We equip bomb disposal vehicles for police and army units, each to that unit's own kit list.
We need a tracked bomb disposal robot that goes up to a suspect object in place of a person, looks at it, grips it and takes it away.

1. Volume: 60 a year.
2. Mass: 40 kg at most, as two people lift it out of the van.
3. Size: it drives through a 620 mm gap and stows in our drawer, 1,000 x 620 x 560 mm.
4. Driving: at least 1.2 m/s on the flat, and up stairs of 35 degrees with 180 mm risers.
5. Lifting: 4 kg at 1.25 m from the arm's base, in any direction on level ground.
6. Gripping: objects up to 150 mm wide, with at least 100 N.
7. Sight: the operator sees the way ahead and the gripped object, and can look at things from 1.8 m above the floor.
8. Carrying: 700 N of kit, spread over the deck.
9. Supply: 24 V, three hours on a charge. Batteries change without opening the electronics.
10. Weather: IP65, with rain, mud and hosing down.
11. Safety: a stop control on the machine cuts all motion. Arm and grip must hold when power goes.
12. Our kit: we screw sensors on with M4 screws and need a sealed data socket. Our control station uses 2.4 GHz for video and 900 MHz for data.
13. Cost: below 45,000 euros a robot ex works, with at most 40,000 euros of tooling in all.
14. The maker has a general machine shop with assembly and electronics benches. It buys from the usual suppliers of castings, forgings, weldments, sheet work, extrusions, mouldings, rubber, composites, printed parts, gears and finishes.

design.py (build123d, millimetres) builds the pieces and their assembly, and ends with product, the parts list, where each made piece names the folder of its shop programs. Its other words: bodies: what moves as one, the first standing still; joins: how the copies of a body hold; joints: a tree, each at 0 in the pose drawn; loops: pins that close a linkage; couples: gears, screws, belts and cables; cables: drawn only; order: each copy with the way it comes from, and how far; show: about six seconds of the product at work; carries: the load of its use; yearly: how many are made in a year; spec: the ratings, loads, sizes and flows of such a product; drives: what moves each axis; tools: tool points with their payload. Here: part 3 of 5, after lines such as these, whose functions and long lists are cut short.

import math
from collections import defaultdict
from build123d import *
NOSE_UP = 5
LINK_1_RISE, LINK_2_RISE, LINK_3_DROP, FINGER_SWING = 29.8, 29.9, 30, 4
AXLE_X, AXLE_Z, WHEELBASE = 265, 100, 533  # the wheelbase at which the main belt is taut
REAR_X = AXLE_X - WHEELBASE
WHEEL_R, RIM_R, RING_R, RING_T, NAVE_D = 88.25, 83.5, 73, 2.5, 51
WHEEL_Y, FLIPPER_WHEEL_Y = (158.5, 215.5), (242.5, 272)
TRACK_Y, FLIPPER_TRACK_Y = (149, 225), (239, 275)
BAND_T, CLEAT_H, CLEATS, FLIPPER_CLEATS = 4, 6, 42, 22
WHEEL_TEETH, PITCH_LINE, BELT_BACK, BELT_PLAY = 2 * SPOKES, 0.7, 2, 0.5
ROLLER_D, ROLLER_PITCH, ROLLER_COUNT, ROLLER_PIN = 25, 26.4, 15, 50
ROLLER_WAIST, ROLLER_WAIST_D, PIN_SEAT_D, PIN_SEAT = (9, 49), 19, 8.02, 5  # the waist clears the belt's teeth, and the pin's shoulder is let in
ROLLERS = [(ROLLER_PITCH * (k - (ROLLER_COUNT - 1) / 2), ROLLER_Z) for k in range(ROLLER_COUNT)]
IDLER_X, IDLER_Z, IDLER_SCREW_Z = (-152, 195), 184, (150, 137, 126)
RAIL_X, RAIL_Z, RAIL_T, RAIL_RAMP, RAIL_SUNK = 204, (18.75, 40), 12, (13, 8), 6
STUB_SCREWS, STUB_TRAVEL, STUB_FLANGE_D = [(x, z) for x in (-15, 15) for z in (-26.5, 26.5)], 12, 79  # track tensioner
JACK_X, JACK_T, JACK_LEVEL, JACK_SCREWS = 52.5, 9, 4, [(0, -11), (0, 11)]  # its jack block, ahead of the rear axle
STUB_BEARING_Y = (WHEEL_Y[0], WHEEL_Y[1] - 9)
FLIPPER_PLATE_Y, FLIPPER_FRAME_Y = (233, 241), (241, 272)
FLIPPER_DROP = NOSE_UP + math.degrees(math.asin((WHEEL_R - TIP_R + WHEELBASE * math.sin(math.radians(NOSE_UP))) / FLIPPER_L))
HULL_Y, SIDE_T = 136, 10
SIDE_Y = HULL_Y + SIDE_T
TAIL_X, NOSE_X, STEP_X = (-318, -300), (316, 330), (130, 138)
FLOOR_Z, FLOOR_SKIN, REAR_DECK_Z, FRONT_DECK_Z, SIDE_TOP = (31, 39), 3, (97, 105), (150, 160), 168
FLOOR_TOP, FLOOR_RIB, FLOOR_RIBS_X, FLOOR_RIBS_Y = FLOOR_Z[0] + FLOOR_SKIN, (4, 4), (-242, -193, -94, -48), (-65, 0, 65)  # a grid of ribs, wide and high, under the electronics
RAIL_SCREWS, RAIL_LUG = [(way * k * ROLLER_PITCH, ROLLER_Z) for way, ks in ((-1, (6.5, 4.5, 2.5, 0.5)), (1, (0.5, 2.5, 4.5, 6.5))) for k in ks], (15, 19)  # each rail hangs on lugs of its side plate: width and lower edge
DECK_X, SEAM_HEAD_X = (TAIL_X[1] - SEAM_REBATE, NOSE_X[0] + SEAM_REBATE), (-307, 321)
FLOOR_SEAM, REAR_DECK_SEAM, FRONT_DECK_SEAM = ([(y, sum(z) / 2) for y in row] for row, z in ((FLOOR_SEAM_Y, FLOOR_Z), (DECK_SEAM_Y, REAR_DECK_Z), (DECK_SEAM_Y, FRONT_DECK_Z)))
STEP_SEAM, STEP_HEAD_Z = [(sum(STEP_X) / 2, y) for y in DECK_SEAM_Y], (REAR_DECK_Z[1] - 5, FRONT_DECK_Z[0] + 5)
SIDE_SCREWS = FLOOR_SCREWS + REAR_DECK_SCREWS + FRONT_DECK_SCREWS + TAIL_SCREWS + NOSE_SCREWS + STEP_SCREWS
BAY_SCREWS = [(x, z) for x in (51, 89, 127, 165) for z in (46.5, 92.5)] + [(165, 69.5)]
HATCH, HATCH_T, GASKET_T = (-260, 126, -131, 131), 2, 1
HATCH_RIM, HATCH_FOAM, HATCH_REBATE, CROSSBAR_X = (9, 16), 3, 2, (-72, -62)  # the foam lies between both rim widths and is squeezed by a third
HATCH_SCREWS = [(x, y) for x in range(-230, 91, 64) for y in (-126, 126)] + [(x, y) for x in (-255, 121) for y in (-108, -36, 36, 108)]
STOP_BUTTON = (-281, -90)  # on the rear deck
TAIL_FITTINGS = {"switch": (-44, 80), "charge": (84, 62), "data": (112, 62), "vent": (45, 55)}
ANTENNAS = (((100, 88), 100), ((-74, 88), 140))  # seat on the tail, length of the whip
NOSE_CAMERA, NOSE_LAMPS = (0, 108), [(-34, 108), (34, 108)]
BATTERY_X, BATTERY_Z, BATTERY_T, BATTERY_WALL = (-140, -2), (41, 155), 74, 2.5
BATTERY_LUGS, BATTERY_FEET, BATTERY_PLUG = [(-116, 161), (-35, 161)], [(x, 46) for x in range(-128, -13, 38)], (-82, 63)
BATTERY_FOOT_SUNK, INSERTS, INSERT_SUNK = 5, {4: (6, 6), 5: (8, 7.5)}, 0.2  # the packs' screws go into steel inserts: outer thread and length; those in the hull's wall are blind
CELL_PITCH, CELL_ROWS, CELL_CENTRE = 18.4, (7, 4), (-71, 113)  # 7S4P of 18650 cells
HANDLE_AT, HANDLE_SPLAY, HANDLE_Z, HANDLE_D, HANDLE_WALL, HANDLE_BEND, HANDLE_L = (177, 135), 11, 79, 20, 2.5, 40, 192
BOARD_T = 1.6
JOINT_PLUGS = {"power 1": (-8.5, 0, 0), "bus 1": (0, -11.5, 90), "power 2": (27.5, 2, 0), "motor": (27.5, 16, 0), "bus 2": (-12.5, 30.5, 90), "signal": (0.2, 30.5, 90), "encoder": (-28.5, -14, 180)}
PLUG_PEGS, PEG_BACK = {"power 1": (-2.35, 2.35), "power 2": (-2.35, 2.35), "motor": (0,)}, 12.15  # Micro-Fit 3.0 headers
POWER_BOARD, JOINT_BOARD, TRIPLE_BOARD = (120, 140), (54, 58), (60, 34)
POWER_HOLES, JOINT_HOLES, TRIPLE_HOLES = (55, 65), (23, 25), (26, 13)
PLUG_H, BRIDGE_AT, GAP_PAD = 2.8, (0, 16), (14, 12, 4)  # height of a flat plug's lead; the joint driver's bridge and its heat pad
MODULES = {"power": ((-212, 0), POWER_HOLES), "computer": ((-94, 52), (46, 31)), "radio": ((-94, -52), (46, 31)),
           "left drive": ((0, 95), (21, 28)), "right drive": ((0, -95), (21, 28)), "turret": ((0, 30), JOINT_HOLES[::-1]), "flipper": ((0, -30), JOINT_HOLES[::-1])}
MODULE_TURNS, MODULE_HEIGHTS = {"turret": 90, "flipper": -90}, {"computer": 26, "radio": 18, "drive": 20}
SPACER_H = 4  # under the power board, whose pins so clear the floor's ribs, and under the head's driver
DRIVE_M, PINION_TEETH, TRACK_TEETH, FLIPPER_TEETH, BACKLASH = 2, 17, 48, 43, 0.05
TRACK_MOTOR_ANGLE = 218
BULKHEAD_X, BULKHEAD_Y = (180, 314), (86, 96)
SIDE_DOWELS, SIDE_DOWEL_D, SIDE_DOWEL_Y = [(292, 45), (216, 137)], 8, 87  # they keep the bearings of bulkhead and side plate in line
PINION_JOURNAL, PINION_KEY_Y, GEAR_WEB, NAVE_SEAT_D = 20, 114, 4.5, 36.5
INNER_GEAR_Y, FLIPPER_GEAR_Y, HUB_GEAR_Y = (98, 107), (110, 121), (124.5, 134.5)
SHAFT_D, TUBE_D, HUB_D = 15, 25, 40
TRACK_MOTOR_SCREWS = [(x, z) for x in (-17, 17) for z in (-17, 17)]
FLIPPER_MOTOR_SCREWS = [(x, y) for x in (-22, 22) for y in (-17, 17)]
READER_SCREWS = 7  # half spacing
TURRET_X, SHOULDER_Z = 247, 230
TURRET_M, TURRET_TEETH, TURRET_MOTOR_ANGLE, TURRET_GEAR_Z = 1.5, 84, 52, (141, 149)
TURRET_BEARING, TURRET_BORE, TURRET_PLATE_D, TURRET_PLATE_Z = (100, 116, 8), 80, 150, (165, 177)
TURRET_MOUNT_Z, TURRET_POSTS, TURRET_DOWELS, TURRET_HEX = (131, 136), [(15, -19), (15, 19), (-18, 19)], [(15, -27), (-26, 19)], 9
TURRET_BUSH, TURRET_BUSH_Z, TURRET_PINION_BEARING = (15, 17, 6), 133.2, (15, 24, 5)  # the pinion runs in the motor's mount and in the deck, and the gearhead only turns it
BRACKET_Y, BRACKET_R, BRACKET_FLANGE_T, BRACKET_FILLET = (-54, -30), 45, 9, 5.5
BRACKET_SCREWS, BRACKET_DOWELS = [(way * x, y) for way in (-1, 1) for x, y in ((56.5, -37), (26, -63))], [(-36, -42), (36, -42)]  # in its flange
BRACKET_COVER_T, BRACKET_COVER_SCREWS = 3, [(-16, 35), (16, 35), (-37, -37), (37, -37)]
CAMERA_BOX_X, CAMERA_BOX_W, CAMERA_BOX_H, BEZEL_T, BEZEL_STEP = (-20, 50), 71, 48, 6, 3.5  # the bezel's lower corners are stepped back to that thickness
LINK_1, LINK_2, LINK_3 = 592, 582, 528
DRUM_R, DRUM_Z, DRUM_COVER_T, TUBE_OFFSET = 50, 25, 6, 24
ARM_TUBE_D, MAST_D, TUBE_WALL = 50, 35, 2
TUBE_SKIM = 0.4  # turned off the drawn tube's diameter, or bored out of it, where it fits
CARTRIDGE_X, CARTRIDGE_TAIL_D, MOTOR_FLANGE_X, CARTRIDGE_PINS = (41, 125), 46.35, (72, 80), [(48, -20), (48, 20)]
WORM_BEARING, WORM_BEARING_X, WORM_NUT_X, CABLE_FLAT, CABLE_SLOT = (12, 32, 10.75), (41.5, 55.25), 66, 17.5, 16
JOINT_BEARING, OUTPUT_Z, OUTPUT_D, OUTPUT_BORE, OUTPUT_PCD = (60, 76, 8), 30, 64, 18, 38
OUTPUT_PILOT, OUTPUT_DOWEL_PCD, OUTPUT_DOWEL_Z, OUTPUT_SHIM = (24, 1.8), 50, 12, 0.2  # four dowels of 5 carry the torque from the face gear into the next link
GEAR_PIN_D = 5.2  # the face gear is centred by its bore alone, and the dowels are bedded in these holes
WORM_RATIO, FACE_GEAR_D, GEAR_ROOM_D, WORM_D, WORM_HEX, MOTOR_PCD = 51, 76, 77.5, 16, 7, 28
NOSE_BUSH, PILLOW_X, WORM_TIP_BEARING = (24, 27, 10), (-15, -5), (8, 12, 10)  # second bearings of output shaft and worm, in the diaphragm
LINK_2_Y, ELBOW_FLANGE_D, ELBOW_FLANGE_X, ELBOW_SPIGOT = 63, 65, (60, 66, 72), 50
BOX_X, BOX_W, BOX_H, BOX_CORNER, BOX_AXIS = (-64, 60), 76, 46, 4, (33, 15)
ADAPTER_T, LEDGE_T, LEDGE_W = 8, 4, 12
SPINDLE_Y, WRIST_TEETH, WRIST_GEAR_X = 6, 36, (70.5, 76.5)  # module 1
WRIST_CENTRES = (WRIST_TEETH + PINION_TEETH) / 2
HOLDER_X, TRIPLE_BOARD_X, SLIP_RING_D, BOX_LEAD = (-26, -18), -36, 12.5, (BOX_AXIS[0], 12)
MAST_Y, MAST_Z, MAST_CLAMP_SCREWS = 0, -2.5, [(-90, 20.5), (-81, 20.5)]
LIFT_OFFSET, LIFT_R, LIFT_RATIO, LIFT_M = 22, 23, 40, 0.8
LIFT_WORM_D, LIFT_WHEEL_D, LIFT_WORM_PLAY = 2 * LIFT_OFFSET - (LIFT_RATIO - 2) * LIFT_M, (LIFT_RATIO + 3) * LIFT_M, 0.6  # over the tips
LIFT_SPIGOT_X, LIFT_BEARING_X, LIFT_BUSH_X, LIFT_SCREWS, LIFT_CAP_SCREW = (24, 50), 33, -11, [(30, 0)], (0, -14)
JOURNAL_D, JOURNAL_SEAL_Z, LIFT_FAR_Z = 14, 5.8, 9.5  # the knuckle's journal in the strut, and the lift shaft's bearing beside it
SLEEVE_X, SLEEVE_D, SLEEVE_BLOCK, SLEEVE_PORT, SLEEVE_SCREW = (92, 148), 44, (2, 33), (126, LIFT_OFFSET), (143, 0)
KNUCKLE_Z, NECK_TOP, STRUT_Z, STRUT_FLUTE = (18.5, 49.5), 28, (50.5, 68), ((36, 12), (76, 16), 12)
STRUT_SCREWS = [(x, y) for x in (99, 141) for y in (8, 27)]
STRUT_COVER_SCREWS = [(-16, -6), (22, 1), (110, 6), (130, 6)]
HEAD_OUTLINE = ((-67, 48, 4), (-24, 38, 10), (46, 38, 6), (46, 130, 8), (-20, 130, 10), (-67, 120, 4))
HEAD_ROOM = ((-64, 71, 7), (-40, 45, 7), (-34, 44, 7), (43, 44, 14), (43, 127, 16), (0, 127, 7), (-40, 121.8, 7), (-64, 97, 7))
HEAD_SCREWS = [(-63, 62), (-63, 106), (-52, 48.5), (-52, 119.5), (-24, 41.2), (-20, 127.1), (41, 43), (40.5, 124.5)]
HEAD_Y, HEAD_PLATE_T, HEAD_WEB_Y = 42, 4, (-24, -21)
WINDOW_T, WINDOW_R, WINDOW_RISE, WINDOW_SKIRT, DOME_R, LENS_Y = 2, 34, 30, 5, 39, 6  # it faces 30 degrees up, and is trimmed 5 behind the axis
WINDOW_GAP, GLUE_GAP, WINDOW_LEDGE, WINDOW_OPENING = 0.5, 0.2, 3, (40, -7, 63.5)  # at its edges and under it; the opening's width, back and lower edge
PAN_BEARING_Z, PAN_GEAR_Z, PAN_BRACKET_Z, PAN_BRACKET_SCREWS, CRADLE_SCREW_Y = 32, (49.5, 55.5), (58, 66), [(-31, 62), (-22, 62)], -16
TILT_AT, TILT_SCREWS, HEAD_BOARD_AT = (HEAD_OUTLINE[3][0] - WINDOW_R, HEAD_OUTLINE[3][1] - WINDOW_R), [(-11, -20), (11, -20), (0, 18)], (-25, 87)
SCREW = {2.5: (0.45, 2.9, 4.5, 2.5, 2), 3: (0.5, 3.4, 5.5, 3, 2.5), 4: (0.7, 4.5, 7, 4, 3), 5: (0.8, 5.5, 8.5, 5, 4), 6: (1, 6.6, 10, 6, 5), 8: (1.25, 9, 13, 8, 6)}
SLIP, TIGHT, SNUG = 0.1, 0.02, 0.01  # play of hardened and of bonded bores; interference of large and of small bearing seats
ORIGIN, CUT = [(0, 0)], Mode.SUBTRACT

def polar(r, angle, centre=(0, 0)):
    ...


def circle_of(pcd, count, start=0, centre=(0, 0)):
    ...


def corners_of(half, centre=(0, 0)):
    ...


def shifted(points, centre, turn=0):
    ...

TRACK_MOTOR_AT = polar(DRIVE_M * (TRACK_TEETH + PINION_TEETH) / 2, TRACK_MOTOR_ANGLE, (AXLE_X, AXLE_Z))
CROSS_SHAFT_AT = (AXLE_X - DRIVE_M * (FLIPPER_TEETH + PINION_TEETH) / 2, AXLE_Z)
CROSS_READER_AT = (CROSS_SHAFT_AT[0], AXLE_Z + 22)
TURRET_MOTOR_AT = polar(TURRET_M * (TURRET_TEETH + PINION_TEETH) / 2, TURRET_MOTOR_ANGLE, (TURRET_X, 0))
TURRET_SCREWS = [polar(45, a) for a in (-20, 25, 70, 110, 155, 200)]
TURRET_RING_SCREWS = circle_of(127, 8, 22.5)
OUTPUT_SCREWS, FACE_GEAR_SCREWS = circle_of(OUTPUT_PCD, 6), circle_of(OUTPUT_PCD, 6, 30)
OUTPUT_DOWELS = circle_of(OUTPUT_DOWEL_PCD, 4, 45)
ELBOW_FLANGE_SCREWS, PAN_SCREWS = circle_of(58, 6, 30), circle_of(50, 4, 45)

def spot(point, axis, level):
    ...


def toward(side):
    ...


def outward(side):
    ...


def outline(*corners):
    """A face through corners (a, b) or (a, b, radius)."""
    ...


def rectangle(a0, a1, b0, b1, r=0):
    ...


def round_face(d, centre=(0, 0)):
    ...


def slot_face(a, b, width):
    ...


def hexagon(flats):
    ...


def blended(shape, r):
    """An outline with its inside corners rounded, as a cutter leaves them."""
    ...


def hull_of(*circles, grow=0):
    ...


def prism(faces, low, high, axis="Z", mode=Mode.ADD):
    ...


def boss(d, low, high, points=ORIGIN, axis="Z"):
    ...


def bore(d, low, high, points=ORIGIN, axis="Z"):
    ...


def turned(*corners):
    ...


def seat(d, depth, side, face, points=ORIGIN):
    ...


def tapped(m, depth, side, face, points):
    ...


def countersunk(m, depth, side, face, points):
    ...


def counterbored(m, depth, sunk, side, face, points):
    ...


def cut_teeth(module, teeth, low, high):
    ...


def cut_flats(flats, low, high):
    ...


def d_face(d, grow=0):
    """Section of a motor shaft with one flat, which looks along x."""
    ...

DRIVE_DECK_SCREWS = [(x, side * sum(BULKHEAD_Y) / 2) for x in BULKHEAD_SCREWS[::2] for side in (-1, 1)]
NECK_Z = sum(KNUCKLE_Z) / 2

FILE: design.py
def make_knuckle():
    """Its neck points along -x."""
    (low, top), neck = KNUCKLE_Z, [(0, NECK_Z)]
    with BuildPart() as knuckle:
        prism(blended(round_face(2 * LIFT_R - 2) + rectangle(1 - NECK_TOP, 0, -16, 16), 6.5), low, top)
        boss(28, -PAN_BEARING_Z, 1 - NECK_TOP, neck, "X")  # the pan seal runs on it
        boss(JOURNAL_D - 0.05, top, top + 8.5)
        bore(25, -PAN_BEARING_Z, -14, neck, "X")
        bore(11, -14, 3, neck, "X")
        seat(12, 10, "-Z", low)
        bore(10, NECK_Z - 2, top + 8.5)
        bore(5, 0, LIFT_R, [(0, 24)], "X")
        for side in ("+Y", "-Y"):
            countersunk(3, 6, side, toward(side).Y * 16, [(-21.5, NECK_Z)])
    return knuckle.part


def make_sleeve():
    tube = (LIFT_OFFSET, 0)
    with BuildPart() as sleeve:
        for ring, start in ((round_face(SLEEVE_D, tube), SLEEVE_X[0]), (hull_of((*tube, SLEEVE_D / 2), (2, 0, 6)), SLEEVE_X[1] - 10)):
            prism(blended(ring + rectangle(*SLEEVE_BLOCK, 0, STRUT_Z[0]), 8.5), start, SLEEVE_X[1], "X")
        seat(MAST_D + TUBE_SKIM, SLEEVE_X[1] - SLEEVE_X[0], "+X", SLEEVE_X[1], [tube])
        bore(4, -4, 6, [SLEEVE_SCREW], "Y")  # holds the sleeve in line while its epoxy sets
        prism(rectangle(108, 132, 14, 29, 6.5), 12, STRUT_Z[0], mode=CUT)
        tapped(4, 10, "+Z", STRUT_Z[0], STRUT_SCREWS)
    return sleeve.part


def strut_face():
    (x0, x1), (y0, y1) = SLEEVE_X, SLEEVE_BLOCK
    return blended(round_face(2 * LIFT_R) + outline((0, LIFT_R), (x0 - 6, y1 - 4, 8), (x0, y1, 2), (x1, y1, 2), (x1, y0, 2), (x0, y0, 2), (x0 - 6, y0 + 3, 8), (0, -8)), 5.5)


def make_strut():
    low, top = STRUT_Z
    with BuildPart() as strut:
        prism(strut_face(), low, top)
        prism([hull_of((0, 0, 9), (30, 14, 4.5)), slot_face((30, 14), (SLEEVE_PORT[0], 18.5), 9)], low + 8, top, mode=CUT)
        prism(rectangle(108, 132, 14, 26, 5.5), low, top, mode=CUT)
        prism(slot_face(*STRUT_FLUTE), low, low + 3, mode=CUT)
        bore(JOURNAL_D + 0.5, low, top)
        seat(JOURNAL_D + 2, JOURNAL_SEAL_Z + 0.8, "-Z", low)
        counterbored(4, top - low, 9.5, "+Z", top, STRUT_SCREWS)
        tapped(3, 7.5, "+Z", top, STRUT_COVER_SCREWS)
    return strut.part


def make_strut_cover():
    with BuildPart() as cover:
        prism(strut_face(), 0, 1.5)
        bore(SCREW[3][1], 0, 1.5, STRUT_COVER_SCREWS)
    return cover.part


def make_pan_post():
    low, top = PAN_GEAR_Z
    with BuildPart() as post:
        turned((SLIP_RING_D + SLIP, 14.5, 0.5), (25, 14.5, 0.5), (25, low - 1.5), (28.5, low - 1.5), (28.5, low), (WRIST_TEETH + 2, low), (WRIST_TEETH + 2, top), (SLIP_RING_D + SLIP, top, 0.5))
        cut_teeth(1, WRIST_TEETH, low, top)
        bore(3, -13, 13, [(0, 21.5)], "X")
    return post.part


def make_pan_housing():
    floor, d, rib, top = HEAD_OUTLINE[1][1], 37 - TIGHT, PAN_BEARING_Z + 7, PAN_BEARING_Z + 16
    with BuildPart() as housing:
        turned((d, NECK_TOP, 0.3), (41.5, NECK_TOP, 0.5), (41.5, floor - 3.5), (58, floor - 3.5, 0.5), (58, floor), (41.95, floor), (41.95, top, 0.5), (d, top, 0.3),
               (d, rib + 2), (33, rib + 2), (33, rib), (d, rib))
        countersunk(3, 3.5, "-Z", floor - 3.5, PAN_SCREWS)
    return housing.part


def window_opening():
    (front, top), (width, back, low) = HEAD_OUTLINE[3][:2], WINDOW_OPENING
    sides = LENS_Y - width / 2, LENS_Y + width / 2
    prism(rectangle(*sides, low, top + 10, 4.2), front - 25, front, "X", CUT)
    prism(rectangle(back, front + 10, *sides, 4.2), top - 16, top, mode=CUT)


def on_roof(r, run):
    """A point of the roof of that radius round the tilt axis: so far back along its upper flat, or if negative down along its lower one."""
    angle = 90 if run > 0 else 2 * WINDOW_RISE - 90
    return polar(run, angle + 90, polar(r, angle, TILT_AT))


def roof_ridge(r):
    """The corner in which both flats would meet, and its radius."""
    return *polar(r / math.sin(math.radians(WINDOW_RISE)), WINDOW_RISE, TILT_AT), r


def window_seat():
    """Outline and room of the frame's left part, where a ledge carries the window between the web and the left plate."""
    bed, run, cove = WINDOW_R - WINDOW_T - GLUE_GAP, 25, 6.5
    (front, top), ledge, sunk = HEAD_OUTLINE[3][:2], bed - WINDOW_LEDGE, WINDOW_T + GLUE_GAP
    slope = math.degrees(math.acos(1 - sunk / cove))
    corner = run + cove * math.tan(math.radians(slope / 2))
    face = outline(*HEAD_OUTLINE[:3], (front, 47, 2), (*on_roof(bed, -run - cove - 1.5), cove), roof_ridge(bed), (*on_roof(bed, corner), cove),
                   on_roof(WINDOW_R, corner + sunk / math.tan(math.radians(slope))), *HEAD_OUTLINE[4:])
    room = outline(*HEAD_ROOM[:3], (22.5, HEAD_ROOM[3][1], 7), (*on_roof(ledge, -28), 7), roof_ridge(ledge), (*on_roof(ledge, 24), 7), *HEAD_ROOM[6:])
    return face, room


def head_board_screws():
    return corners_of(TRIPLE_HOLES[::-1], HEAD_BOARD_AT)


def head_side(hand):
    """Outline, room and screws of the right (-1) or the left side, whose upper front corner follows the window."""
    if hand < 0:
        return outline(*HEAD_OUTLINE), outline(*HEAD_ROOM), HEAD_SCREWS
    return outline(*HEAD_OUTLINE[:3], (*HEAD_OUTLINE[3][:2], WINDOW_R), *HEAD_OUTLINE[4:]), window_seat()[1], HEAD_SCREWS[:-1]

def make_head_frame():
    near, far = HEAD_WEB_Y
    with BuildPart() as frame:
        for hand, walls, hollow in ((-1, (-HEAD_Y, far), (-HEAD_Y, near)), (1, (far, HEAD_Y), (far, HEAD_Y))):
            face, room, screws = head_side(hand)
            prism(face if hand < 0 else window_seat()[0], *walls, "Y")
            prism(room, *hollow, "Y", CUT)
            tapped(3, 7.5, outward(hand), hand * HEAD_Y, screws)
        window_opening()
        seat(42, 9, "-Z", HEAD_OUTLINE[1][1])
        bore(2.5, TILT_AT[0], HEAD_OUTLINE[3][0], [(CRADLE_SCREW_Y, TILT_AT[1])], "X")  # for the key of the cradle's set screw; the window's bed closes it
        bore(3, HEAD_OUTLINE[1][1], 45, PAN_SCREWS)
        bore(10, near, far, [TILT_AT], "Y")
        prism(outline((-58, 69, 6.5), (-9, 69, 6.5), (-9, 108, 6.5), (-48, 108, 6.5), (-58, 97, 6.5)), near, far, "Y", CUT)
        countersunk(3, far - near, "+Y", far, shifted(TILT_SCREWS, TILT_AT))
        countersunk(3, far - near, "-Y", near, PAN_BRACKET_SCREWS)
        bore(3, near, far, head_board_screws(), "Y")
    return frame.part


def head_plate(hand):
    face, room, screws = head_side(hand)
    low, top = sorted((0, -hand * HEAD_PLATE_T))
    with BuildPart() as plate:
        prism([face] + [round_face(12, p) for p in screws], low, top)
        prism(room, *sorted((0, -hand * 2)), mode=CUT)
        countersunk(3, HEAD_PLATE_T, "+Z" if hand < 0 else "-Z", -hand * HEAD_PLATE_T, screws)
    return plate.part


def make_right_head_plate():
    return head_plate(-1)


def make_left_head_plate():
    return head_plate(1)


def window_form(under, skirt=WINDOW_SKIRT):
    """Roof and dome, so far under the window's outside. The origin is the dome's centre, and z the way it faces."""
    r, rise = WINDOW_R - under, math.radians(WINDOW_RISE)
    ridge = r / math.sin(rise)
    half = (ridge + skirt) * math.tan(rise)
    with BuildPart(mode=Mode.PRIVATE) as form:
        Sphere(DOME_R - under, rotation=(90, 0, -90))
        split(bisect_by=Plane.XY.offset(-skirt))
        prism(outline((-half, -skirt), (half, -skirt), (0, ridge, r)), -HEAD_Y - 8, HEAD_Y + 8, "Y")
        fillet(form.faces().filter_by(GeomType.SPHERE).edges(), 3 + under)
    return form.part


def make_head_window():
    outside, inside = window_form(0), window_form(WINDOW_T)
    with BuildPart() as window:
        add(outside)
        add(inside, mode=CUT)
        prism(rectangle(-HEAD_Y - 8, HEAD_Y + 8, HEAD_WEB_Y[1] + WINDOW_GAP - LENS_Y, HEAD_Y - WINDOW_GAP - LENS_Y), -WINDOW_SKIRT, DOME_R + 1, mode=Mode.INTERSECT)
    return window.part


def make_pan_bracket():
    (low, top), web, back, front = PAN_BRACKET_Z, HEAD_WEB_Y[1], -WRIST_CENTRES - 12.5, 12.5 - WRIST_CENTRES
    with BuildPart() as bracket:
        prism(outline((back, web + 3.5), (back + 3.5, web), (front, web), (front, 13, 8), (back, 13, 8)), low, top)
        prism(rectangle(-WRIST_CENTRES, 7, -7, 7, 6), low, low + 3)
        bore(8.2, low, top)
        seat(16, top - low, "+Z", top, [(-WRIST_CENTRES, 0)])
        tapped(3, 8.5, "-Y", web, PAN_BRACKET_SCREWS)
        bore(3, 0, 13, [(-WRIST_CENTRES, (low + top) / 2)], "Y")
    return bracket.part


CAMERA_FEET = [(0, -4), (0, 14)]


def make_camera_cradle():
    with BuildPart() as cradle:
        prism(outline((-12, -17), (12, -17), (12, 10, 10), (-12, 10, 10)), HEAD_WEB_Y[1] + 1, -12, "Y")
        prism(rectangle(-12, 12, -12, 22), -17, -13)
        bore(6, HEAD_WEB_Y[1], -12, axis="Y")
        bore(4, 0, 12, [(CRADLE_SCREW_Y, 0)], "X")
        countersunk(3, 4, "-Z", -17, CAMERA_FEET)
    return cradle.part


# ======== Circuit boards
def board(size, holes):
    with BuildPart() as bare:
        prism(rectangle(-size[0] / 2, size[0] / 2, -size[1] / 2, size[1] / 2, 2), 0, BOARD_T)
        bore(3.2, 0, BOARD_T, corners_of(holes))
    return bare.part


def make_power_board():
    return board(POWER_BOARD, POWER_HOLES)


def make_joint_driver():
    with BuildPart() as bare:
        add(board(JOINT_BOARD, JOINT_HOLES))
        bore(OUTPUT_BORE, 0, BOARD_T)
        for name, pegs in PLUG_PEGS.items():
            x, y, _ = JOINT_PLUGS[name]
            bore(3, 0, BOARD_T, [(x - PEG_BACK, y + across) for across in pegs])
    return bare.part


def make_triple_driver():
    return board(TRIPLE_BOARD, TRIPLE_HOLES)


# ======== Bought parts
def key_socket(key, top, depth):
    prism(hexagon(key), top - depth, top, mode=CUT)


def make_cap_screw(m, length):
    _, _, head, high, key = SCREW[m]
    with BuildPart() as screw:
        turned((0, -length), (m, -length, m / 10), (m, 0), (head, 0), (head, high, m / 10), (0, high))
        key_socket(key, high, 0.55 * m)
    return screw.part


def make_countersunk_screw(m, length):
    with BuildPart() as screw:
        turned((0, -length), (m, -length, m / 10), (m, -0.62 * m), (2.24 * m, 0), (0, 0))
        key_socket(0.63 * m, 0, 0.44 * m)
    return screw.part


def make_button_screw(m, length):
    head = {3: 5.7, 6: 10.5, 8: 14}.get(m, 1.9 * m)
    with BuildPart() as screw:
        turned((0, -length), (m, -length, m / 10), (m, 0), (head, 0), (head, 0.08 * m), (0.8 * head, 0.33 * m), (0.8 * m, 0.55 * m), (0, 0.55 * m))
        key_socket(0.63 * m, 0.55 * m, 0.35 * m)
    return screw.part


def make_set_screw(m, length):  # its cup point bites into what it holds
    with BuildPart() as screw:
        turned((0, -length), (m, -length, m / 8), (m, 0), (0, 0))
        key_socket(m / 2, 0, m / 2)
    return screw.part


def make_tapping_screw(d, length):
    with BuildPart() as screw:
        turned((0, -length), (d, -length, d / 3), (d, 0), (1.9 * d, 0), (1.9 * d, 0.72 * d, 0.25 * d), (0, 0.72 * d))
        prism([rectangle(-d / 2, d / 2, -d / 8, d / 8), rectangle(-d / 8, d / 8, -d / 2, d / 2)], 0.3 * d, d, mode=CUT)
    return screw.part


def make_shoulder_screw():
    with BuildPart() as screw:
        turned((0, -11), (6, -11, 0.6), (6, 0), (8, 0), (8, ROLLER_PIN), (13, ROLLER_PIN), (13, ROLLER_PIN + 5.5, 0.5), (0, ROLLER_PIN + 5.5))
        key_socket(4, ROLLER_PIN + 5.5, 3)
    return screw.part


def make_tip_nut():
    with BuildPart() as nut:
        prism(hexagon(13) - round_face(8), 0, 6.8)
    return nut.part


def make_ring(inside, outside, width, flange=0, flange_t=0):
    """Washer, shim, spacer, bush, seal or bearing ring."""
    with BuildPart() as ring:
        turned((inside, 0), *(((flange, 0), (flange, flange_t), (outside, flange_t)) if flange else ((outside, 0),)), (outside, width), (inside, width))
    return ring.part


def make_inner_ring(d, outside, width):
    return make_ring(d, d + 0.32 * (outside - d), width)


def make_outer_ring(d, outside, width):
    return make_ring(d + 0.32 * (outside - d) + 0.3, outside, width)


def make_thrust_washer():
    """The washer on the shaft, with the ball cage."""
    with BuildPart() as washer:
        turned((8, 2.45), (15.8, 2.45), (15.8, 5), (8, 5))
    return washer.part


def make_o_ring(inside, cord):
    with BuildPart() as ring:
        Torus((inside + cord) / 2, cord / 2)
    return ring.part


def make_circlip():
    with BuildPart() as clip:
        prism(round_face(29.5, (0.7, 0)) - round_face(23.9) - rectangle(-20, 0, -1, 1), 0, 1.2)
    return clip.part


def make_dowel(d, length):
    with BuildPart() as pin:
        turned((0, 0), (d, 0, d / 10), (d, length, d / 10), (0, length))
    return pin.part


def make_key(width, length):
    with BuildPart() as key:
        prism(slot_face((0, (width - length) / 2), (0, (length - width) / 2), width), 0, width, "X")
    return key.part


def make_fitting(thread, length, *head):
    """A sealed part that screws into a wall from outside; head lists its steps (diameter, height)."""
    with BuildPart() as fitting:
        turned((0, -length), (thread - 2.5, -length), (thread - 2.5, -8), (thread, -8, 0.5), (thread, 0), (0, 0))
        low = 0
        for d, high in head:
            turned((0, low), (d, low), (d, low + high, min(1, high / 3)), (0, low + high))
            low += high
    return fitting.part


def make_stop_button():
    with BuildPart() as button:
        add(make_fitting(16, 30, (22, 4), (16, 7), (28, 9)))
        turned((0, 0), (38, 0), (38, 22, 0.5), (34, 22, 0.5), (34, 2), (0, 2))
    return button.part


def make_antenna(length):
    with BuildPart() as antenna:
        add(make_fitting(12, 12, (16, 4), (12, 14)))
        with Locations(Pos(0, 0, 12) * Rot(-76, 0, 0)):
            Cone(5, 2.4, 45, align=(Align.CENTER, Align.CENTER, Align.MIN))
            Cylinder(2, length, align=(Align.CENTER, Align.CENTER, Align.MIN))
    return antenna.part


def make_tube_plug():
    inside = HANDLE_D - 2 * HANDLE_WALL
    with BuildPart() as plug:
        turned((0, -11), (inside + 0.7, -11, 1), (inside + 0.7, 0), (HANDLE_D + 2, 0), (HANDLE_D + 2, 3, 1), (0, 3))
    return plug.part


def make_bore_cap():
    with BuildPart() as cap:
        turned((0, -2), (46, -2), (46, -7), (50.4, -7, 0.6), (50.4, 0, 0.3), (0, 0))
    return cap.part


def make_gap_pad():
    w, h, thick = GAP_PAD
    with BuildPart() as pad:
        prism(rectangle(-w / 2, w / 2, -h / 2, h / 2), 0, thick)
    return pad.part


def make_module(half, high):
    """An electronics unit in a finned case, on a base with four holes."""
    with BuildPart() as unit:
        prism(rectangle(-half[0] - 4, half[0] + 4, -half[1] - 4, half[1] + 4, 2), 0, BOARD_T)
        prism(rectangle(-half[0] - 4, half[0] + 4, 5 - half[1], half[1] - 5, 2), BOARD_T, high)
        prism([rectangle(-half[0] - 4, half[0] + 4, y - 1.5, y + 1.5) for y in range(-18, 19, 6)], high - 3, high, mode=CUT)
        bore(3.2, 0, BOARD_T, corners_of(half))
    return unit.part


def make_cell_block():
    (columns, rows), half = CELL_ROWS, [CELL_PITCH * n / 2 for n in CELL_ROWS]
    with BuildPart() as block:
        for low in (0, 63):
            prism(rectangle(-half[0], half[0], -half[1], half[1], 9), low, low + 4)
        boss(18, 4, 63, [(CELL_PITCH * (i - (columns - 1) / 2), CELL_PITCH * (k - (rows - 1) / 2)) for i in range(columns) for k in range(rows)])
    return block.part


def make_battery_socket():
    with BuildPart() as socket:
        turned((0, -14), (16, -14), (16, -3), (24, -3), (24, 0), (20, 0), (20, SIDE_T, 0.5), (14, SIDE_T, 0.5), (14, 2), (0, 2))
    return socket.part


def make_battery_plug():
    with BuildPart() as plug:
        turned((0, -8), (13.9, -8, 1.5), (13.9, -5), (11.6, -5), (11.6, -3), (13.9, -3), (13.9, BATTERY_WALL), (22, BATTERY_WALL), (22, 5), (14, 5), (14, 14), (0, 14))
    return plug.part


def make_gearmotor(d, lengths, pilot, shaft_d, screws=()):
    """Gearhead, motor, brake and encoder in a row behind the face at z = 0."""
    with BuildPart() as case:
        boss(pilot[0], 0, pilot[1])
        top = 0
        for k, length in enumerate(lengths):
            turned((0, top), (d - k % 2, top, 0.4), (d - k % 2, top - length, 0.4), (0, top - length))
            top -= length
        bore(shaft_d + 0.2, -6.1, pilot[1])
        if screws:
            bore(3, -7.5, 0, screws)
    return case.part


def make_motor_shaft(d, length, flat_from):
    with BuildPart() as shaft:
        boss(d, -6, flat_from)
        prism(d_face(d), flat_from, length)
    return shaft.part


def make_hexagon_shaft(d, flats, length, flats_from):
    with BuildPart() as shaft:
        boss(d, -6, length)
        cut_flats(flats, flats_from, length)
    return shaft.part


def make_keyed_shaft():
    middle = PINION_KEY_Y - BULKHEAD_Y[0]
    with BuildPart() as shaft:
        boss(12 - SNUG, -6, 46)
        prism(slot_face((0, middle - 12), (0, middle + 12), 4 - TIGHT), 3.5, 7, "X", CUT)
    return shaft.part


def make_tang_shaft():
    with BuildPart() as shaft:
        boss(6, -6, 11.5)
        prism(round_face(6) & rectangle(-1.5, 1.5, -3, 3), 11.5, 17.5)
    return shaft.part


def make_track_motor():
    with BuildPart() as case:
        prism(rectangle(-24, 24, -24, 24, 5), -50, 0)
        boss(22, 0, 4)
        for d, low, high in ((46, -60, -24), (45, -135, -60), (46, -160, -135), (40, -172, -160)):
            boss(d, low, high, [(0, -25)], "X")
        bore(12.2, -6.1, 4)
        bore(4, -12.5, 0, TRACK_MOTOR_SCREWS)
    return case.part


def make_flipper_motor():
    foot = FLOOR_TOP - AXLE_Z
    with BuildPart() as case:
        prism(outline((-30, foot), (30, foot), (30, 30, 22), (-30, 30, 22)), -25, 25)
        for d, low, high in ((42, -75, -30), (40, -145, -75), (36, -160, -145)):
            boss(d, low, high, [(-34, 0)], "X")
        bore(26.2, -25, 25)
        bore(4, foot, foot + 9.5, FLIPPER_MOTOR_SCREWS, "Y")
    return case.part


def keyed_bore(d, key, low, high):
    prism(round_face(d) + rectangle(0, d / 2 + 0.45 * key, -key / 2, key / 2), low, high, mode=CUT)


def make_flipper_motor_output():
    with BuildPart() as sleeve:
        boss(26, -26, 26)
        keyed_bore(SHAFT_D, 5, -26, 26)
    return sleeve.part


def make_tilt_motor():
    with BuildPart() as case:
        prism(rectangle(-15, 15, -25, 23, 4), -16, 0)
        boss(15, -46, -25, [(0, -8)], "Y")
        bore(6.2, -6.1, 0)
        bore(3, -7.5, 0, TILT_SCREWS)
    return case.part


def make_face_gear():
    low, neck = WORM_D / 2 + 0.2, DRUM_Z - JOINT_BEARING[2]
    with BuildPart() as gear:
        turned((24, 9), (52, 9), (52, low), (FACE_GEAR_D, low), (FACE_GEAR_D, 14.5), (OUTPUT_D, 14.5), (OUTPUT_D, neck), (24, neck))
        countersunk(5, neck - 9, "-Z", 9, FACE_GEAR_SCREWS)
        bore(GEAR_PIN_D, OUTPUT_DOWEL_Z - 0.5, neck, OUTPUT_DOWELS)
    return gear.part


def make_joint_worm():
    collar, journal, top, tip = WORM_BEARING_X[0], WORM_BEARING[0], MOTOR_FLANGE_X[1] - 2.5, WORM_TIP_BEARING[0] - SNUG
    with BuildPart() as worm:
        turned((0, PILLOW_X[0]), (tip, PILLOW_X[0], 0.8), (tip, PILLOW_X[1] + 1), (11, PILLOW_X[1] + 1), (11, 6), (WORM_D, 6, 1), (WORM_D, collar - 2.5), (17, collar - 2.5), (17, collar),
               (journal, collar), (journal, top, 0.6), (0, top))
        prism(hexagon(WORM_HEX + 0.03), top - 12, top, mode=CUT)
    return worm.part


def make_lift_worm():
    shoulder, tip, top = LIFT_BEARING_X, LIFT_BUSH_X + 4.1, LIFT_SPIGOT_X[1] - 8.5
    with BuildPart() as worm:
        turned((0, tip - 3.8), (5.97, tip - 3.8, 0.4), (5.97, tip), (10, tip), (10, -6), (LIFT_WORM_D, -6, 0.8), (LIFT_WORM_D, 6, 0.8), (10, 6), (10, shoulder), (8, shoulder), (8, top), (0, top))
        prism(d_face(6, SLIP), shoulder - 0.5, top, mode=CUT)
    return worm.part


def make_worm_bush():
    with BuildPart() as bush:
        turned((6, 0), (12, 0, 0.6), (12, 4, 0.6), (6, 4))
    return bush.part


def make_lock_nut():
    with BuildPart() as nut:
        turned((12, 0), (17, 0), (22, 1.4), (22, 4), (12, 4))
        prism([Rot(0, 0, angle) * rectangle(9, 12, -1.5, 1.5) for angle in range(0, 360, 90)], 0, 4, mode=CUT)
    return nut.part


def make_lift_wheel():
    with BuildPart() as wheel:
        boss(14.5, -10.5, LIFT_FAR_Z)
        boss(20, -9.5, LIFT_FAR_Z - 1)
        boss(LIFT_WHEEL_D, -5, 5)
        Torus(LIFT_OFFSET, LIFT_WORM_D / 2 + 0.1, mode=CUT)
        keyed_bore(12, 4, -10.5, 10.5)
    return wheel.part


def make_encoder_reader():
    with BuildPart() as reader:
        prism(rectangle(-3.5, 3.5, -10, 10, 1), 0, 3)
        prism(rectangle(-4, 8.4, -4, 4, 1), 0, 15)
        bore(SCREW[2.5][1], 0, 3, [(0, -READER_SCREWS), (0, READER_SCREWS)])
    return reader.part


def make_slip_ring_case():
    with BuildPart() as case:
        turned((0, -14), (SLIP_RING_D, -14, 0.5), (SLIP_RING_D, 0), (5.2, 0), (5.2, -4.1), (0, -4.1))
    return case.part


def make_slip_ring_rotor(high):
    with BuildPart() as rotor:
        turned((0, -4), (5, -4), (5, 1), (8, 1), (8, high), (0, high))
    return rotor.part


def make_zoom_camera():
    with BuildPart() as camera:
        prism(rectangle(-11, 23, -13, 13, 2), -20, 14, "X")
        boss(22, 14, 25, [(LENS_Y, 0)], "X")
        bore(17, 24, 25, [(LENS_Y, 0)], "X")
        bore(3, -13, -7, CAMERA_FEET)
    return camera.part


# ======== Layout: where each copy lies, on which body, and at which step it goes in
PLACES, BODIES = defaultdict(list), defaultdict(list)
JOINS, JOINTS, COUPLES, LOOPS, DRIVES, GROUPS = [], [], [], [], [], []
HERE, FLIP, UPRIGHT = Location(), Rot(180, 0, 0), Location(Plane.XZ)
SIDES = {-1: "right", 1: "left"}


def at(frame, *point):
    return [round(v, 3) for v in (frame * Pos(*point)).position]


def along(frame, way):
    way = toward(way) if isinstance(way, str) else Vector(way).normalized()
    return [round(v, 6) for v in (frame * Pos(way)).position - frame.position]


def facing(side, point, level):
    """A place whose z looks toward that side."""
    return Location(Plane(spot(point, side, level), x_dir=(0, 1, 0) if side[1] == "X" else (1, 0, 0), z_dir=toward(side)))


def meshing(turn, teeth, direction, other_teeth):
    """The turn of a gear that lies in that direction from a gear with the given turn."""
    return direction + 180 + 180 / other_teeth - (turn - direction) * teeth / other_teeth


def join(how, first, *others):
    JOINS.extend([first, other, how] for other in others)


def seal(first, *others):
    join("glue", first, *others)  # a screwed face with non-setting flange sealant, which opens again


def joint(name, on, frame, way="+Z", span=None, kind="hinge"):
    JOINTS.append({"name": name, "type": kind, "on": on, "moves": name, "at": at(frame, 0, 0, 0), "axis": along(frame, way), **({"range": list(span)} if span else {})})


def couple(follows, drive, between, **how):
    COUPLES.append({"follows": follows, "drive": drive, "between": between, **how})


def driven(name, by, rated, peak, speed, brake=False):
    DRIVES.append({"joint": name, "by": list(by), "rated": rated, "peak": peak, "speed": speed, "brake": brake})


class Bench:
    """The steps that build one group. Places and ways count in its frame, and copies go to its body."""

    def __init__(self, name, frame, body):
        self.name, self.frame, self.body, self.steps = name, frame, body, []

    def step(self, copies, way, travel):
        if way is None:
            how = {"in_place": "opened"}  # O-rings and circlips are spread, and tracks are levered over their wheels
        elif isinstance(way, list):
            how = {"path": [[Vector(move).length * v for v in along(self.frame, move)] for move in way]}
        else:
            how = {"from": along(self.frame, way), "travel": travel} if self.steps else {}
        self.steps.append({"put": copies, **how})

    def copy(self, piece, place, body):
        PLACES[piece].append(self.frame * place)
        BODIES[body or self.body].append(f"{piece}-{len(PLACES[piece])}")
        return f"{piece}-{len(PLACES[piece])}"

    def put(self, piece, place=HERE, way="+Z", travel=60, body=None):
        name = self.copy(piece, place, body)
        self.step([name], way, travel)
        return name

    def unit(self, fixed, moving, place, body, way="+Z", travel=60, turn=0, fixed_body=None):
        """Both parts of a bought unit; the moving one goes to the body named."""
        names = [self.copy(fixed, place, fixed_body), self.copy(moving, place * Rot(0, 0, turn), body)]
        self.step(names, way, travel)
        return names

    def moulded(self, insert, piece, place=HERE, way="+Z", travel=60, body=None):
        """A piece and the insert that it is moulded over."""
        mould = Bench(f"{piece.lower()} {len(PLACES[piece]) + 1}", self.frame, body or self.body)
        names = mould.put(insert, place), mould.put(piece, place)
        join("overmould", *names[::-1])
        self.take(mould, way, travel)
        return names

    def bearing(self, size, place, inner_body, way="+Z", travel=60, outer_body=None):
        return self.unit(f"Bearing {size} outer ring", f"Bearing {size} inner ring", place, inner_body, way, travel, fixed_body=outer_body)

    def screws(self, kind, m, length, side, level, points, body=None):
        """Metal threads take medium threadlocker, and screws that pass an outer wall are set in sealant."""
        names = [self.copy(f"{kind} screw {'' if kind == 'Tapping' else 'M'}{m}x{length}", facing(side, p, level), body) for p in points]
        self.step(names, side, length + 4)
        return names

    def take(self, group, way="+Z", travel=80):
        GROUPS.append({"group": group.name, "steps": group.steps})
        self.step(["@" + group.name], way, travel)


def up(z):
    return Pos(0, 0, z)


BODIES["hull"] = []
HULL = Pos(-AXLE_X, 0, WHEEL_R + BAND_T + CLEAT_H) * Rot(0, -NOSE_UP, 0) * Pos(-REAR_X, 0, -AXLE_Z)
TURRET = HULL * Pos(TURRET_X, 0, SHOULDER_Z)
SHOULDER = TURRET * UPRIGHT * Rot(0, 0, 180 - LINK_1_RISE)
ELBOW = SHOULDER * Pos(LINK_1, 0, 0) * Rot(0, 180, 0)
SECOND_LINK = ELBOW * Rot(0, 0, -LINK_1_RISE - LINK_2_RISE)
SECOND_ELBOW = SECOND_LINK * Pos(LINK_2, -TUBE_OFFSET, LINK_2_Y) * Rot(0, 180, 0)
SECOND_OUTPUT = SECOND_ELBOW * Rot(0, 0, 180 - LINK_2_RISE - LINK_3_DROP)
THIRD_LINK = SECOND_OUTPUT * up(OUTPUT_Z + ADAPTER_T + BOX_W / 2) * Rot(-90, 0, 0) * Pos(-BOX_AXIS[0], 0, -BOX_AXIS[1])
WRIST = THIRD_LINK * Pos(0, SPINDLE_Y, 0)
LIFT = THIRD_LINK * Pos(BOX_AXIS[0] - LINK_3, MAST_Y, MAST_Z + LIFT_OFFSET) * Rot(-90, 0, 0)
KNUCKLE = LIFT * Rot(0, 0, 90 - LINK_3_DROP + NOSE_UP)
HEAD = KNUCKLE * Location(Plane((0, 0, NECK_Z), x_dir=(0, -1, 0), z_dir=(-1, 0, 0)))
CAMERA_BOX = TURRET * Pos(0, BRACKET_Y[0] - BRACKET_COVER_T - CAMERA_BOX_W / 2, -3) * Rot(0, NOSE_UP, 0)
FRONT_AXLE, REAR_AXLE = (AXLE_X, AXLE_Z), (REAR_X, AXLE_Z)
REAR_TURN = TRACK_MOTOR_ANGLE + math.degrees(WHEELBASE / (WHEEL_R + PITCH_LINE))
IN_TUBE = facing("+X", (TUBE_OFFSET, 0), 0)
BOX_BOARD, HEAD_BOARD = facing("+X", (0, 0), TRIPLE_BOARD_X - BOARD_T), facing("+Y", HEAD_BOARD_AT, HEAD_WEB_Y[0] - SPACER_H - BOARD_T) * Rot(0, 0, -90)
CROSS_TURN = meshing(-FLIPPER_DROP, FLIPPER_TEETH, 180, PINION_TEETH)


def axle(side, point, turn=0):
    """A frame on the hull's middle plane whose z points out to that side."""
    return HULL * Pos(point[0], 0, point[1]) * UPRIGHT * Rot(0, 0, turn) * (FLIP if side > 0 else HERE)


def wall_place(side, y):
    return Pos(0, side * y, 0) * UPRIGHT


def axle_joint(name, on, point, span=None):
    joint(name, on, HULL * Pos(point[0], 0, point[1]), "+Y", span)


def drive_unit():
    """Both bulkheads with the track motors, and the flipper motor on its cross shaft."""
    unit = Bench("drive unit", axle(-1, CROSS_SHAFT_AT), "hull")
    motor = unit.unit("Flipper motor", "Flipper motor output", HERE, "cross shaft", turn=CROSS_TURN)
    keyed = Bench("keyed cross shaft", axle(-1, CROSS_SHAFT_AT, CROSS_TURN), "cross shaft")
    shaft = keyed.put("Cross shaft")
    join("press", shaft, keyed.put("Key 5x5x32", Pos(SHAFT_D / 2 - 3, 0, 0), "+X", 10))
    unit.take(keyed, "+Z", 160)
    join("glue", shaft, motor[1])  # a keyed slip fit with retaining compound
    join("glue", shaft, unit.put("Cross shaft encoder ring", up(11 - BULKHEAD_Y[0]), "-Z", body="cross shaft"))
    axle_joint("flippers", "hull", FRONT_AXLE)
    axle_joint("cross shaft", "hull", CROSS_SHAFT_AT)
    driven("flippers", motor, 80, 127, 30)  # the motor's worm locks itself, and the peak is where the clutch slips
    unit.frame, shaft_bearings = HULL, {}
    for side, hand in SIDES.items():
        group = Bench(f"{hand} bulkhead", HULL, "hull")
        wall = group.put(f"{hand.title()} bulkhead", wall_place(side, BULKHEAD_Y[0]))
        if side > 0:
            group.put("Encoder reader", facing("-Y", CROSS_READER_AT, BULKHEAD_Y[0]) * Rot(0, 0, -90), "-Y")
            group.screws("Cap", 2.5, 8, "-Y", BULKHEAD_Y[0] - 3, [(CROSS_READER_AT[0] + way * READER_SCREWS, CROSS_READER_AT[1]) for way in (-1, 1)])
        outer, shaft_bearings[f"{hand} track"] = group.bearing("6902", facing(outward(side), FRONT_AXLE, side * (BULKHEAD_Y[1] - 7)), f"{hand} track", outward(side))
        join("press", wall, outer, group.put("Flanged bush 15", facing(outward(-side), CROSS_SHAFT_AT, side * (BULKHEAD_Y[1] + 0.8)), outward(side)),
             *(group.put("Dowel 8x55", facing(outward(side), point, side * SIDE_DOWEL_Y), outward(side)) for point in SIDE_DOWELS))
        group.frame, turn = axle(side, TRACK_MOTOR_AT), -side * meshing(TRACK_MOTOR_ANGLE, TRACK_TEETH, TRACK_MOTOR_ANGLE, PINION_TEETH)
        motor = group.unit("Track motor", "Track motor shaft", up(BULKHEAD_Y[0]), f"{hand} track motor", "-Z", 70, turn)
        group.screws("Countersunk", 4, 20, "+Z", BULKHEAD_Y[1], TRACK_MOTOR_SCREWS)
        group.frame, group.body = group.frame * Rot(0, 0, turn), f"{hand} track motor"
        join("press", motor[1], group.put("Key 4x4x28", Pos(3.5, 0, PINION_KEY_Y), "+X", 10))
        group.put("Track pinion")
        group.screws("Set", 5, 6, "+X", 13.5, [(0, PINION_KEY_Y)])
        unit.take(group, outward(side), 100)
        axle_joint(f"{hand} track", "hull", FRONT_AXLE)
        axle_joint(f"{hand} track motor", "hull", TRACK_MOTOR_AT)
        driven(f"{hand} track", motor, 15, 40, 960, True)
    return unit, shaft_bearings


def final_drive(robot, side, bearing):
    """The three concentric members of one front axle end. Gives the hub."""
    hand, frame = SIDES[side], axle(side, FRONT_AXLE, TRACK_MOTOR_ANGLE)
    track, number = f"{hand} track", len(PLACES["Drive hub"]) + 1
    robot.frame, robot.body = axle(side, CROSS_SHAFT_AT, CROSS_TURN), "cross shaft"
    inner = Bench(f"{hand} inner shaft", frame, track)
    join("press", inner.put("Inner shaft"), bearing)
    inner.put("Inner gear", travel=180)
    robot.take(inner)
    robot.put("Pinion spacer", up(BULKHEAD_Y[1] + 1))
    pinion = robot.put("Flipper pinion")
    robot.put("End washer", up(FLIPPER_GEAR_Y[1]))
    robot.screws("Button", 5, 12, "+Z", FLIPPER_GEAR_Y[1] + 1.2, ORIGIN)
    middle = Bench(f"{hand} flipper tube", axle(side, FRONT_AXLE, -FLIPPER_DROP), "flippers")
    join("press", middle.put("Flipper tube"), middle.put("Flanged bush 15", up(INNER_GEAR_Y[1] + 0.1), "-Z"), middle.put("Bush 15", up(FLIPPER_PLATE_Y[1] - 16.7)))
    gear = middle.put("Flipper gear", travel=140)
    robot.take(middle, travel=180)
    if side < 0:  # the left pair meshes alike, and both flippers count as one body
        couple("cross shaft", "flippers", [pinion, gear], ratio=-FLIPPER_TEETH / PINION_TEETH)
    outer = Bench(f"{hand} drive hub", frame, track)
    hub = outer.put("Drive hub")
    join("press", hub, outer.put("Flanged bush 25", up(FLIPPER_GEAR_Y[1] + 0.1), "-Z"), outer.put("Bush 25", up(WHEEL_Y[1] - 22.4)))
    gear = outer.put("Hub gear", travel=100)
    outer.put("Hub shim", up(HUB_GEAR_Y[1]), travel=100)
    robot.take(outer, travel=160)
    # The pinion's inner rim turns the inner gear at the same ratio, so hub and inner shaft count as one body
    couple(f"{hand} track motor", track, [f"Track pinion-{number}", gear], ratio=-TRACK_TEETH / PINION_TEETH)
    return hub


def turret_deck():
    """The front deck with the turret's bearing, gear, motor and shoulder bracket. Gives its group and the deck."""
    top, centre = FRONT_DECK_Z[1], Pos(TURRET_X, 0, 0)
    deck = Bench("front deck", HULL, "hull")
    plate = deck.put("Front deck")
    cup, cone = deck.bearing("6802", Pos(*TURRET_MOTOR_AT, FRONT_DECK_Z[0]), "turret motor", "-Z")
    deck.frame = HULL * centre
    outer, inner = deck.bearing("turret", up(top - TURRET_BEARING[2]), "turret")
    seal(plate, deck.put("Turret retainer", up(top)))
    deck.screws("Countersunk", 3, 12, "+Z", top + 4, TURRET_RING_SCREWS)
    gear = deck.put("Turret gear", way="-Z", body="turret")
    join("press", plate, outer, cup)
    join("press", gear, inner)
    table = Bench("turret table", HULL * centre, "turret")
    disc = table.put("Turret plate")
    table.put("Turret O-ring", up(top + 2.2), None)
    join("press", disc, *(table.put("Dowel 5x16", Pos(*point, TURRET_PLATE_Z[1] - 8)) for point in BRACKET_DOWELS))
    seal(disc, table.put("Shoulder bracket", up(SHOULDER_Z)))
    table.screws("Cap", 6, 20, "+Z", TURRET_PLATE_Z[1] + BRACKET_FLANGE_T, BRACKET_SCREWS)
    deck.take(table)
    deck.screws("Cap", 5, 20, "+Z", TURRET_PLATE_Z[1] - 9, TURRET_SCREWS, "turret")
    drive, turn = Bench("turret drive", HULL * Pos(*TURRET_MOTOR_AT, 0), "hull"), meshing(0, TURRET_TEETH, TURRET_MOTOR_ANGLE, PINION_TEETH)
    join("press", drive.put("Turret motor mount"), drive.put("Turret bush", up(TURRET_BUSH_Z)), *(drive.put("Dowel 3x10", Pos(*point, FRONT_DECK_Z[0] - 5)) for point in TURRET_DOWELS))
    motor = drive.unit("Turret motor", "Turret motor shaft", up(TURRET_MOUNT_Z[0]), "turret motor", "-Z", turn=turn)
    drive.screws("Cap", 3, 12, "+Z", TURRET_MOUNT_Z[1], circle_of(MOTOR_PCD, 4))
    pinion = drive.put("Turret pinion", Rot(0, 0, turn), body="turret motor")
    join("glue", pinion, cone)  # a slip fit with medium retaining compound, so that the drive goes on and off by hand
    deck.take(drive, "-Z")
    deck.frame = drive.frame
    deck.screws("Cap", 4, 25, "-Z", TURRET_MOUNT_Z[0], TURRET_POSTS)
    deck.frame = HULL
    joint("turret", "hull", TURRET, span=(-180, 180))
    joint("turret motor", "hull", drive.frame * up(TURRET_MOUNT_Z[0]))
    couple("turret motor", "turret", [pinion, gear], ratio=-TURRET_TEETH / PINION_TEETH)
    driven("turret", motor, 47, 70, 30, True)
    return deck, plate


def module_place(name):
    return Pos(*MODULES[name][0], FLOOR_Z[1] + (SPACER_H if name == "power" else 0)) * Rot(0, 0, MODULE_TURNS.get(name, 0))

def close_hull(robot, floor, hubs):
    robot.frame, robot.body = HULL, "hull"
    for name, piece in (("power", "Power board"), ("computer", "Computer"), ("radio", "Radio"), ("left drive", "Track drive"), ("right drive", "Track drive"), ("turret", "Joint driver"), ("flipper", "Joint driver")):
        centre, half = MODULES[name]
        if name == "power":
            for point in corners_of(half, centre):
                robot.put("Board spacer", Pos(*point, FLOOR_Z[1]))
        robot.put(piece, module_place(name))
        robot.screws("Cap", 3, 10 if name == "power" else 6, "+Z", module_place(name).position.Z + BOARD_T, corners_of(half, centre))
    tail = Bench("tail", HULL, "hull")
    tail_wall = tail.put("Tail wall")
    for name, piece in (("switch", "Main switch"), ("charge", "Tail socket"), ("data", "Tail socket"), ("vent", "Vent plug")):
        tail.put(piece, facing("-X", TAIL_FITTINGS[name], TAIL_X[0]), "-X", 40)
    robot.take(tail, "-X")
    robot.screws("Cap", 3, 12, "-X", SEAM_HEAD_X[0], FLOOR_SEAM)
    nose = Bench("nose", HULL, "hull")
    nose_wall = nose.put("Nose wall")
    nose.put("Camera", facing("+X", NOSE_CAMERA, NOSE_X[1]), "+X", 30)
    for point in NOSE_LAMPS:
        nose.put("Lamp", facing("+X", point, NOSE_X[1]), "+X", 30)
    robot.take(nose, "+X")
    robot.screws("Cap", 3, 10, "+X", SEAM_HEAD_X[1], FLOOR_SEAM)
    group, front_deck = turret_deck()
    step = group.put("Step wall", way="-Z")
    group.screws("Cap", 3, 12, "+Z", STEP_HEAD_Z[1], STEP_SEAM)
    rear_deck = group.put("Rear deck", way="-Z")
    group.screws("Cap", 3, 12, "-Z", STEP_HEAD_Z[0], STEP_SEAM)
    robot.take(group, travel=140)
    robot.screws("Cap", 3, 12, "-X", SEAM_HEAD_X[0], REAR_DECK_SEAM)
    robot.screws("Cap", 3, 10, "+X", SEAM_HEAD_X[1], FRONT_DECK_SEAM)
    robot.put("Stop button", Pos(*STOP_BUTTON, REAR_DECK_Z[1]))
    for (point, _), piece in zip(ANTENNAS, ("Video antenna", "Data antenna")):
        robot.put(piece, facing("-X", point, TAIL_X[0]) * Rot(0, 0, 180), "-X", 40)
    walls = [floor, tail_wall, rear_deck, step, front_deck, nose_wall]
    for wall, following in zip(walls, walls[1:] + walls[:1]):
        seal(wall, following)
    robot.screws("Countersunk", 4, 20, "+Z", FRONT_DECK_Z[1], DRIVE_DECK_SCREWS)
    for side, hand in SIDES.items():
        group, out, inward = Bench(f"{hand} side", HULL, "hull"), outward(side), outward(-side)
        plate = group.put(f"{hand.title()} side plate", wall_place(side, HULL_Y))
        outer, inner = group.bearing("6808", facing(out, FRONT_AXLE, side * (HULL_Y - 1)), f"{hand} track", inward)
        join("press", plate, outer, group.put("Hub seal", facing(out, FRONT_AXLE, side * (SIDE_Y - 4)), out))
        join("glue", hubs[side], inner)  # a slip fit with medium retaining compound, so that the plate goes on and off by hand
        outer, inner = group.bearing("6804", facing(out, TRACK_MOTOR_AT, side * HULL_Y), f"{hand} track motor", inward)
        join("press", plate, outer)
        join("glue", f"Track pinion-{len(PLACES['Bearing 6804 inner ring'])}", inner)
        group.put("Battery socket", facing(out, BATTERY_PLUG, side * HULL_Y), inward)
        for m, points in ((4, BATTERY_FEET), (5, BATTERY_LUGS)):
            for point in points:
                group.put(f"Thread insert M{m}", facing(out, point, side * (SIDE_Y - INSERT_SUNK - INSERTS[m][1])), out, 15)
        robot.take(group, out, 160)
        seal(plate, *walls)
        robot.screws("Countersunk", 4, 20, out, side * SIDE_Y, SIDE_SCREWS)
        robot.put("Bay gasket", wall_place(side, SIDE_Y + (GASKET_T if side > 0 else 0)), out)
        robot.put("Bay cover", wall_place(side, SIDE_Y + GASKET_T + (HATCH_T if side > 0 else 0)), out)
        robot.screws("Button", 3, 8, out, side * (SIDE_Y + GASKET_T + HATCH_T), BAY_SCREWS)
    join("glue", rear_deck, robot.put("Hatch gasket", up(REAR_DECK_Z[1] - HATCH_REBATE)))
    robot.put("Hatch", up(REAR_DECK_Z[1]))
    robot.screws("Button", 3, 6, "+Z", REAR_DECK_Z[1] + HATCH_T, HATCH_SCREWS)


def running_gear(robot, side):
    hand, out = SIDES[side], outward(side)
    track, rear = f"{hand} track", f"{hand} rear wheel"
    robot.frame, robot.body = HULL, "hull"
    robot.put(f"{hand.title()} roller rail", wall_place(side, SIDE_Y), out)
    robot.screws("Cap", 5, 16, out, side * (SIDE_Y + RAIL_T - RAIL_SUNK), RAIL_SCREWS)
    for x in IDLER_X:
        robot.put("Idler bracket", facing(out, (x, 0), side * SIDE_Y) * Rot(0, 0, 90 + 90 * side), out)
        robot.screws("Cap", 4, 16, out, side * (SIDE_Y + RAIL_T - 4.5), [(x, z) for z in IDLER_SCREW_Z])
    for k, point in enumerate(ROLLERS + [(x, IDLER_Z) for x in IDLER_X], 1):
        roller = Bench(f"{hand} roller {k}", axle(side, point) * up(SIDE_Y + RAIL_T), "hull")
        roller.put("Roller", body=roller.name)
        roller.put("Roller pin", up(-PIN_SEAT), travel=70)
        robot.take(roller, out)
        joint(roller.name, "hull", roller.frame)
    robot.frame = axle(side, REAR_AXLE)
    stub = robot.put("Stub axle")
    robot.screws("Cap", 5, 16, "+Z", SIDE_Y + 6, STUB_SCREWS)
    robot.frame = HULL * facing(out, (REAR_X + JACK_X, AXLE_Z), side * SIDE_Y)
    robot.put("Jack block")
    robot.screws("Countersunk", 4, 16, "+Z", JACK_T, JACK_SCREWS)
    robot.screws("Cap", 4, 25, "+X", STUB_FLANGE_D / 2 + 25 - JACK_X, [(0, JACK_LEVEL)])
    robot.frame = axle(side, REAR_AXLE)
    group = Bench(rear, axle(side, REAR_AXLE, REAR_TURN), rear)
    hub, rear_wheel = group.moulded("Wheel hub", "Track wheel")
    for y, way in zip(STUB_BEARING_Y, ("-Z", "+Z")):
        outer, inner = group.bearing("6805", up(y), "hull", way)
        join("press", hub, outer)
        join("press", stub, inner)
    robot.take(group)
    robot.put("Circlip 25", up(STUB_BEARING_Y[1] + 7.05), None)
    axle_joint(rear, "hull", REAR_AXLE)
    robot.frame = axle(side, FRONT_AXLE, TRACK_MOTOR_ANGLE)
    _, drive_wheel = robot.moulded("Wheel hub", "Track wheel", travel=130, body=track)
    robot.frame = HULL
    belt, _ = robot.moulded("Main belt", "Main track", wall_place(side, sum(TRACK_Y) / 2), None)
    couple(rear, track, [drive_wheel, rear_wheel], belt=belt)
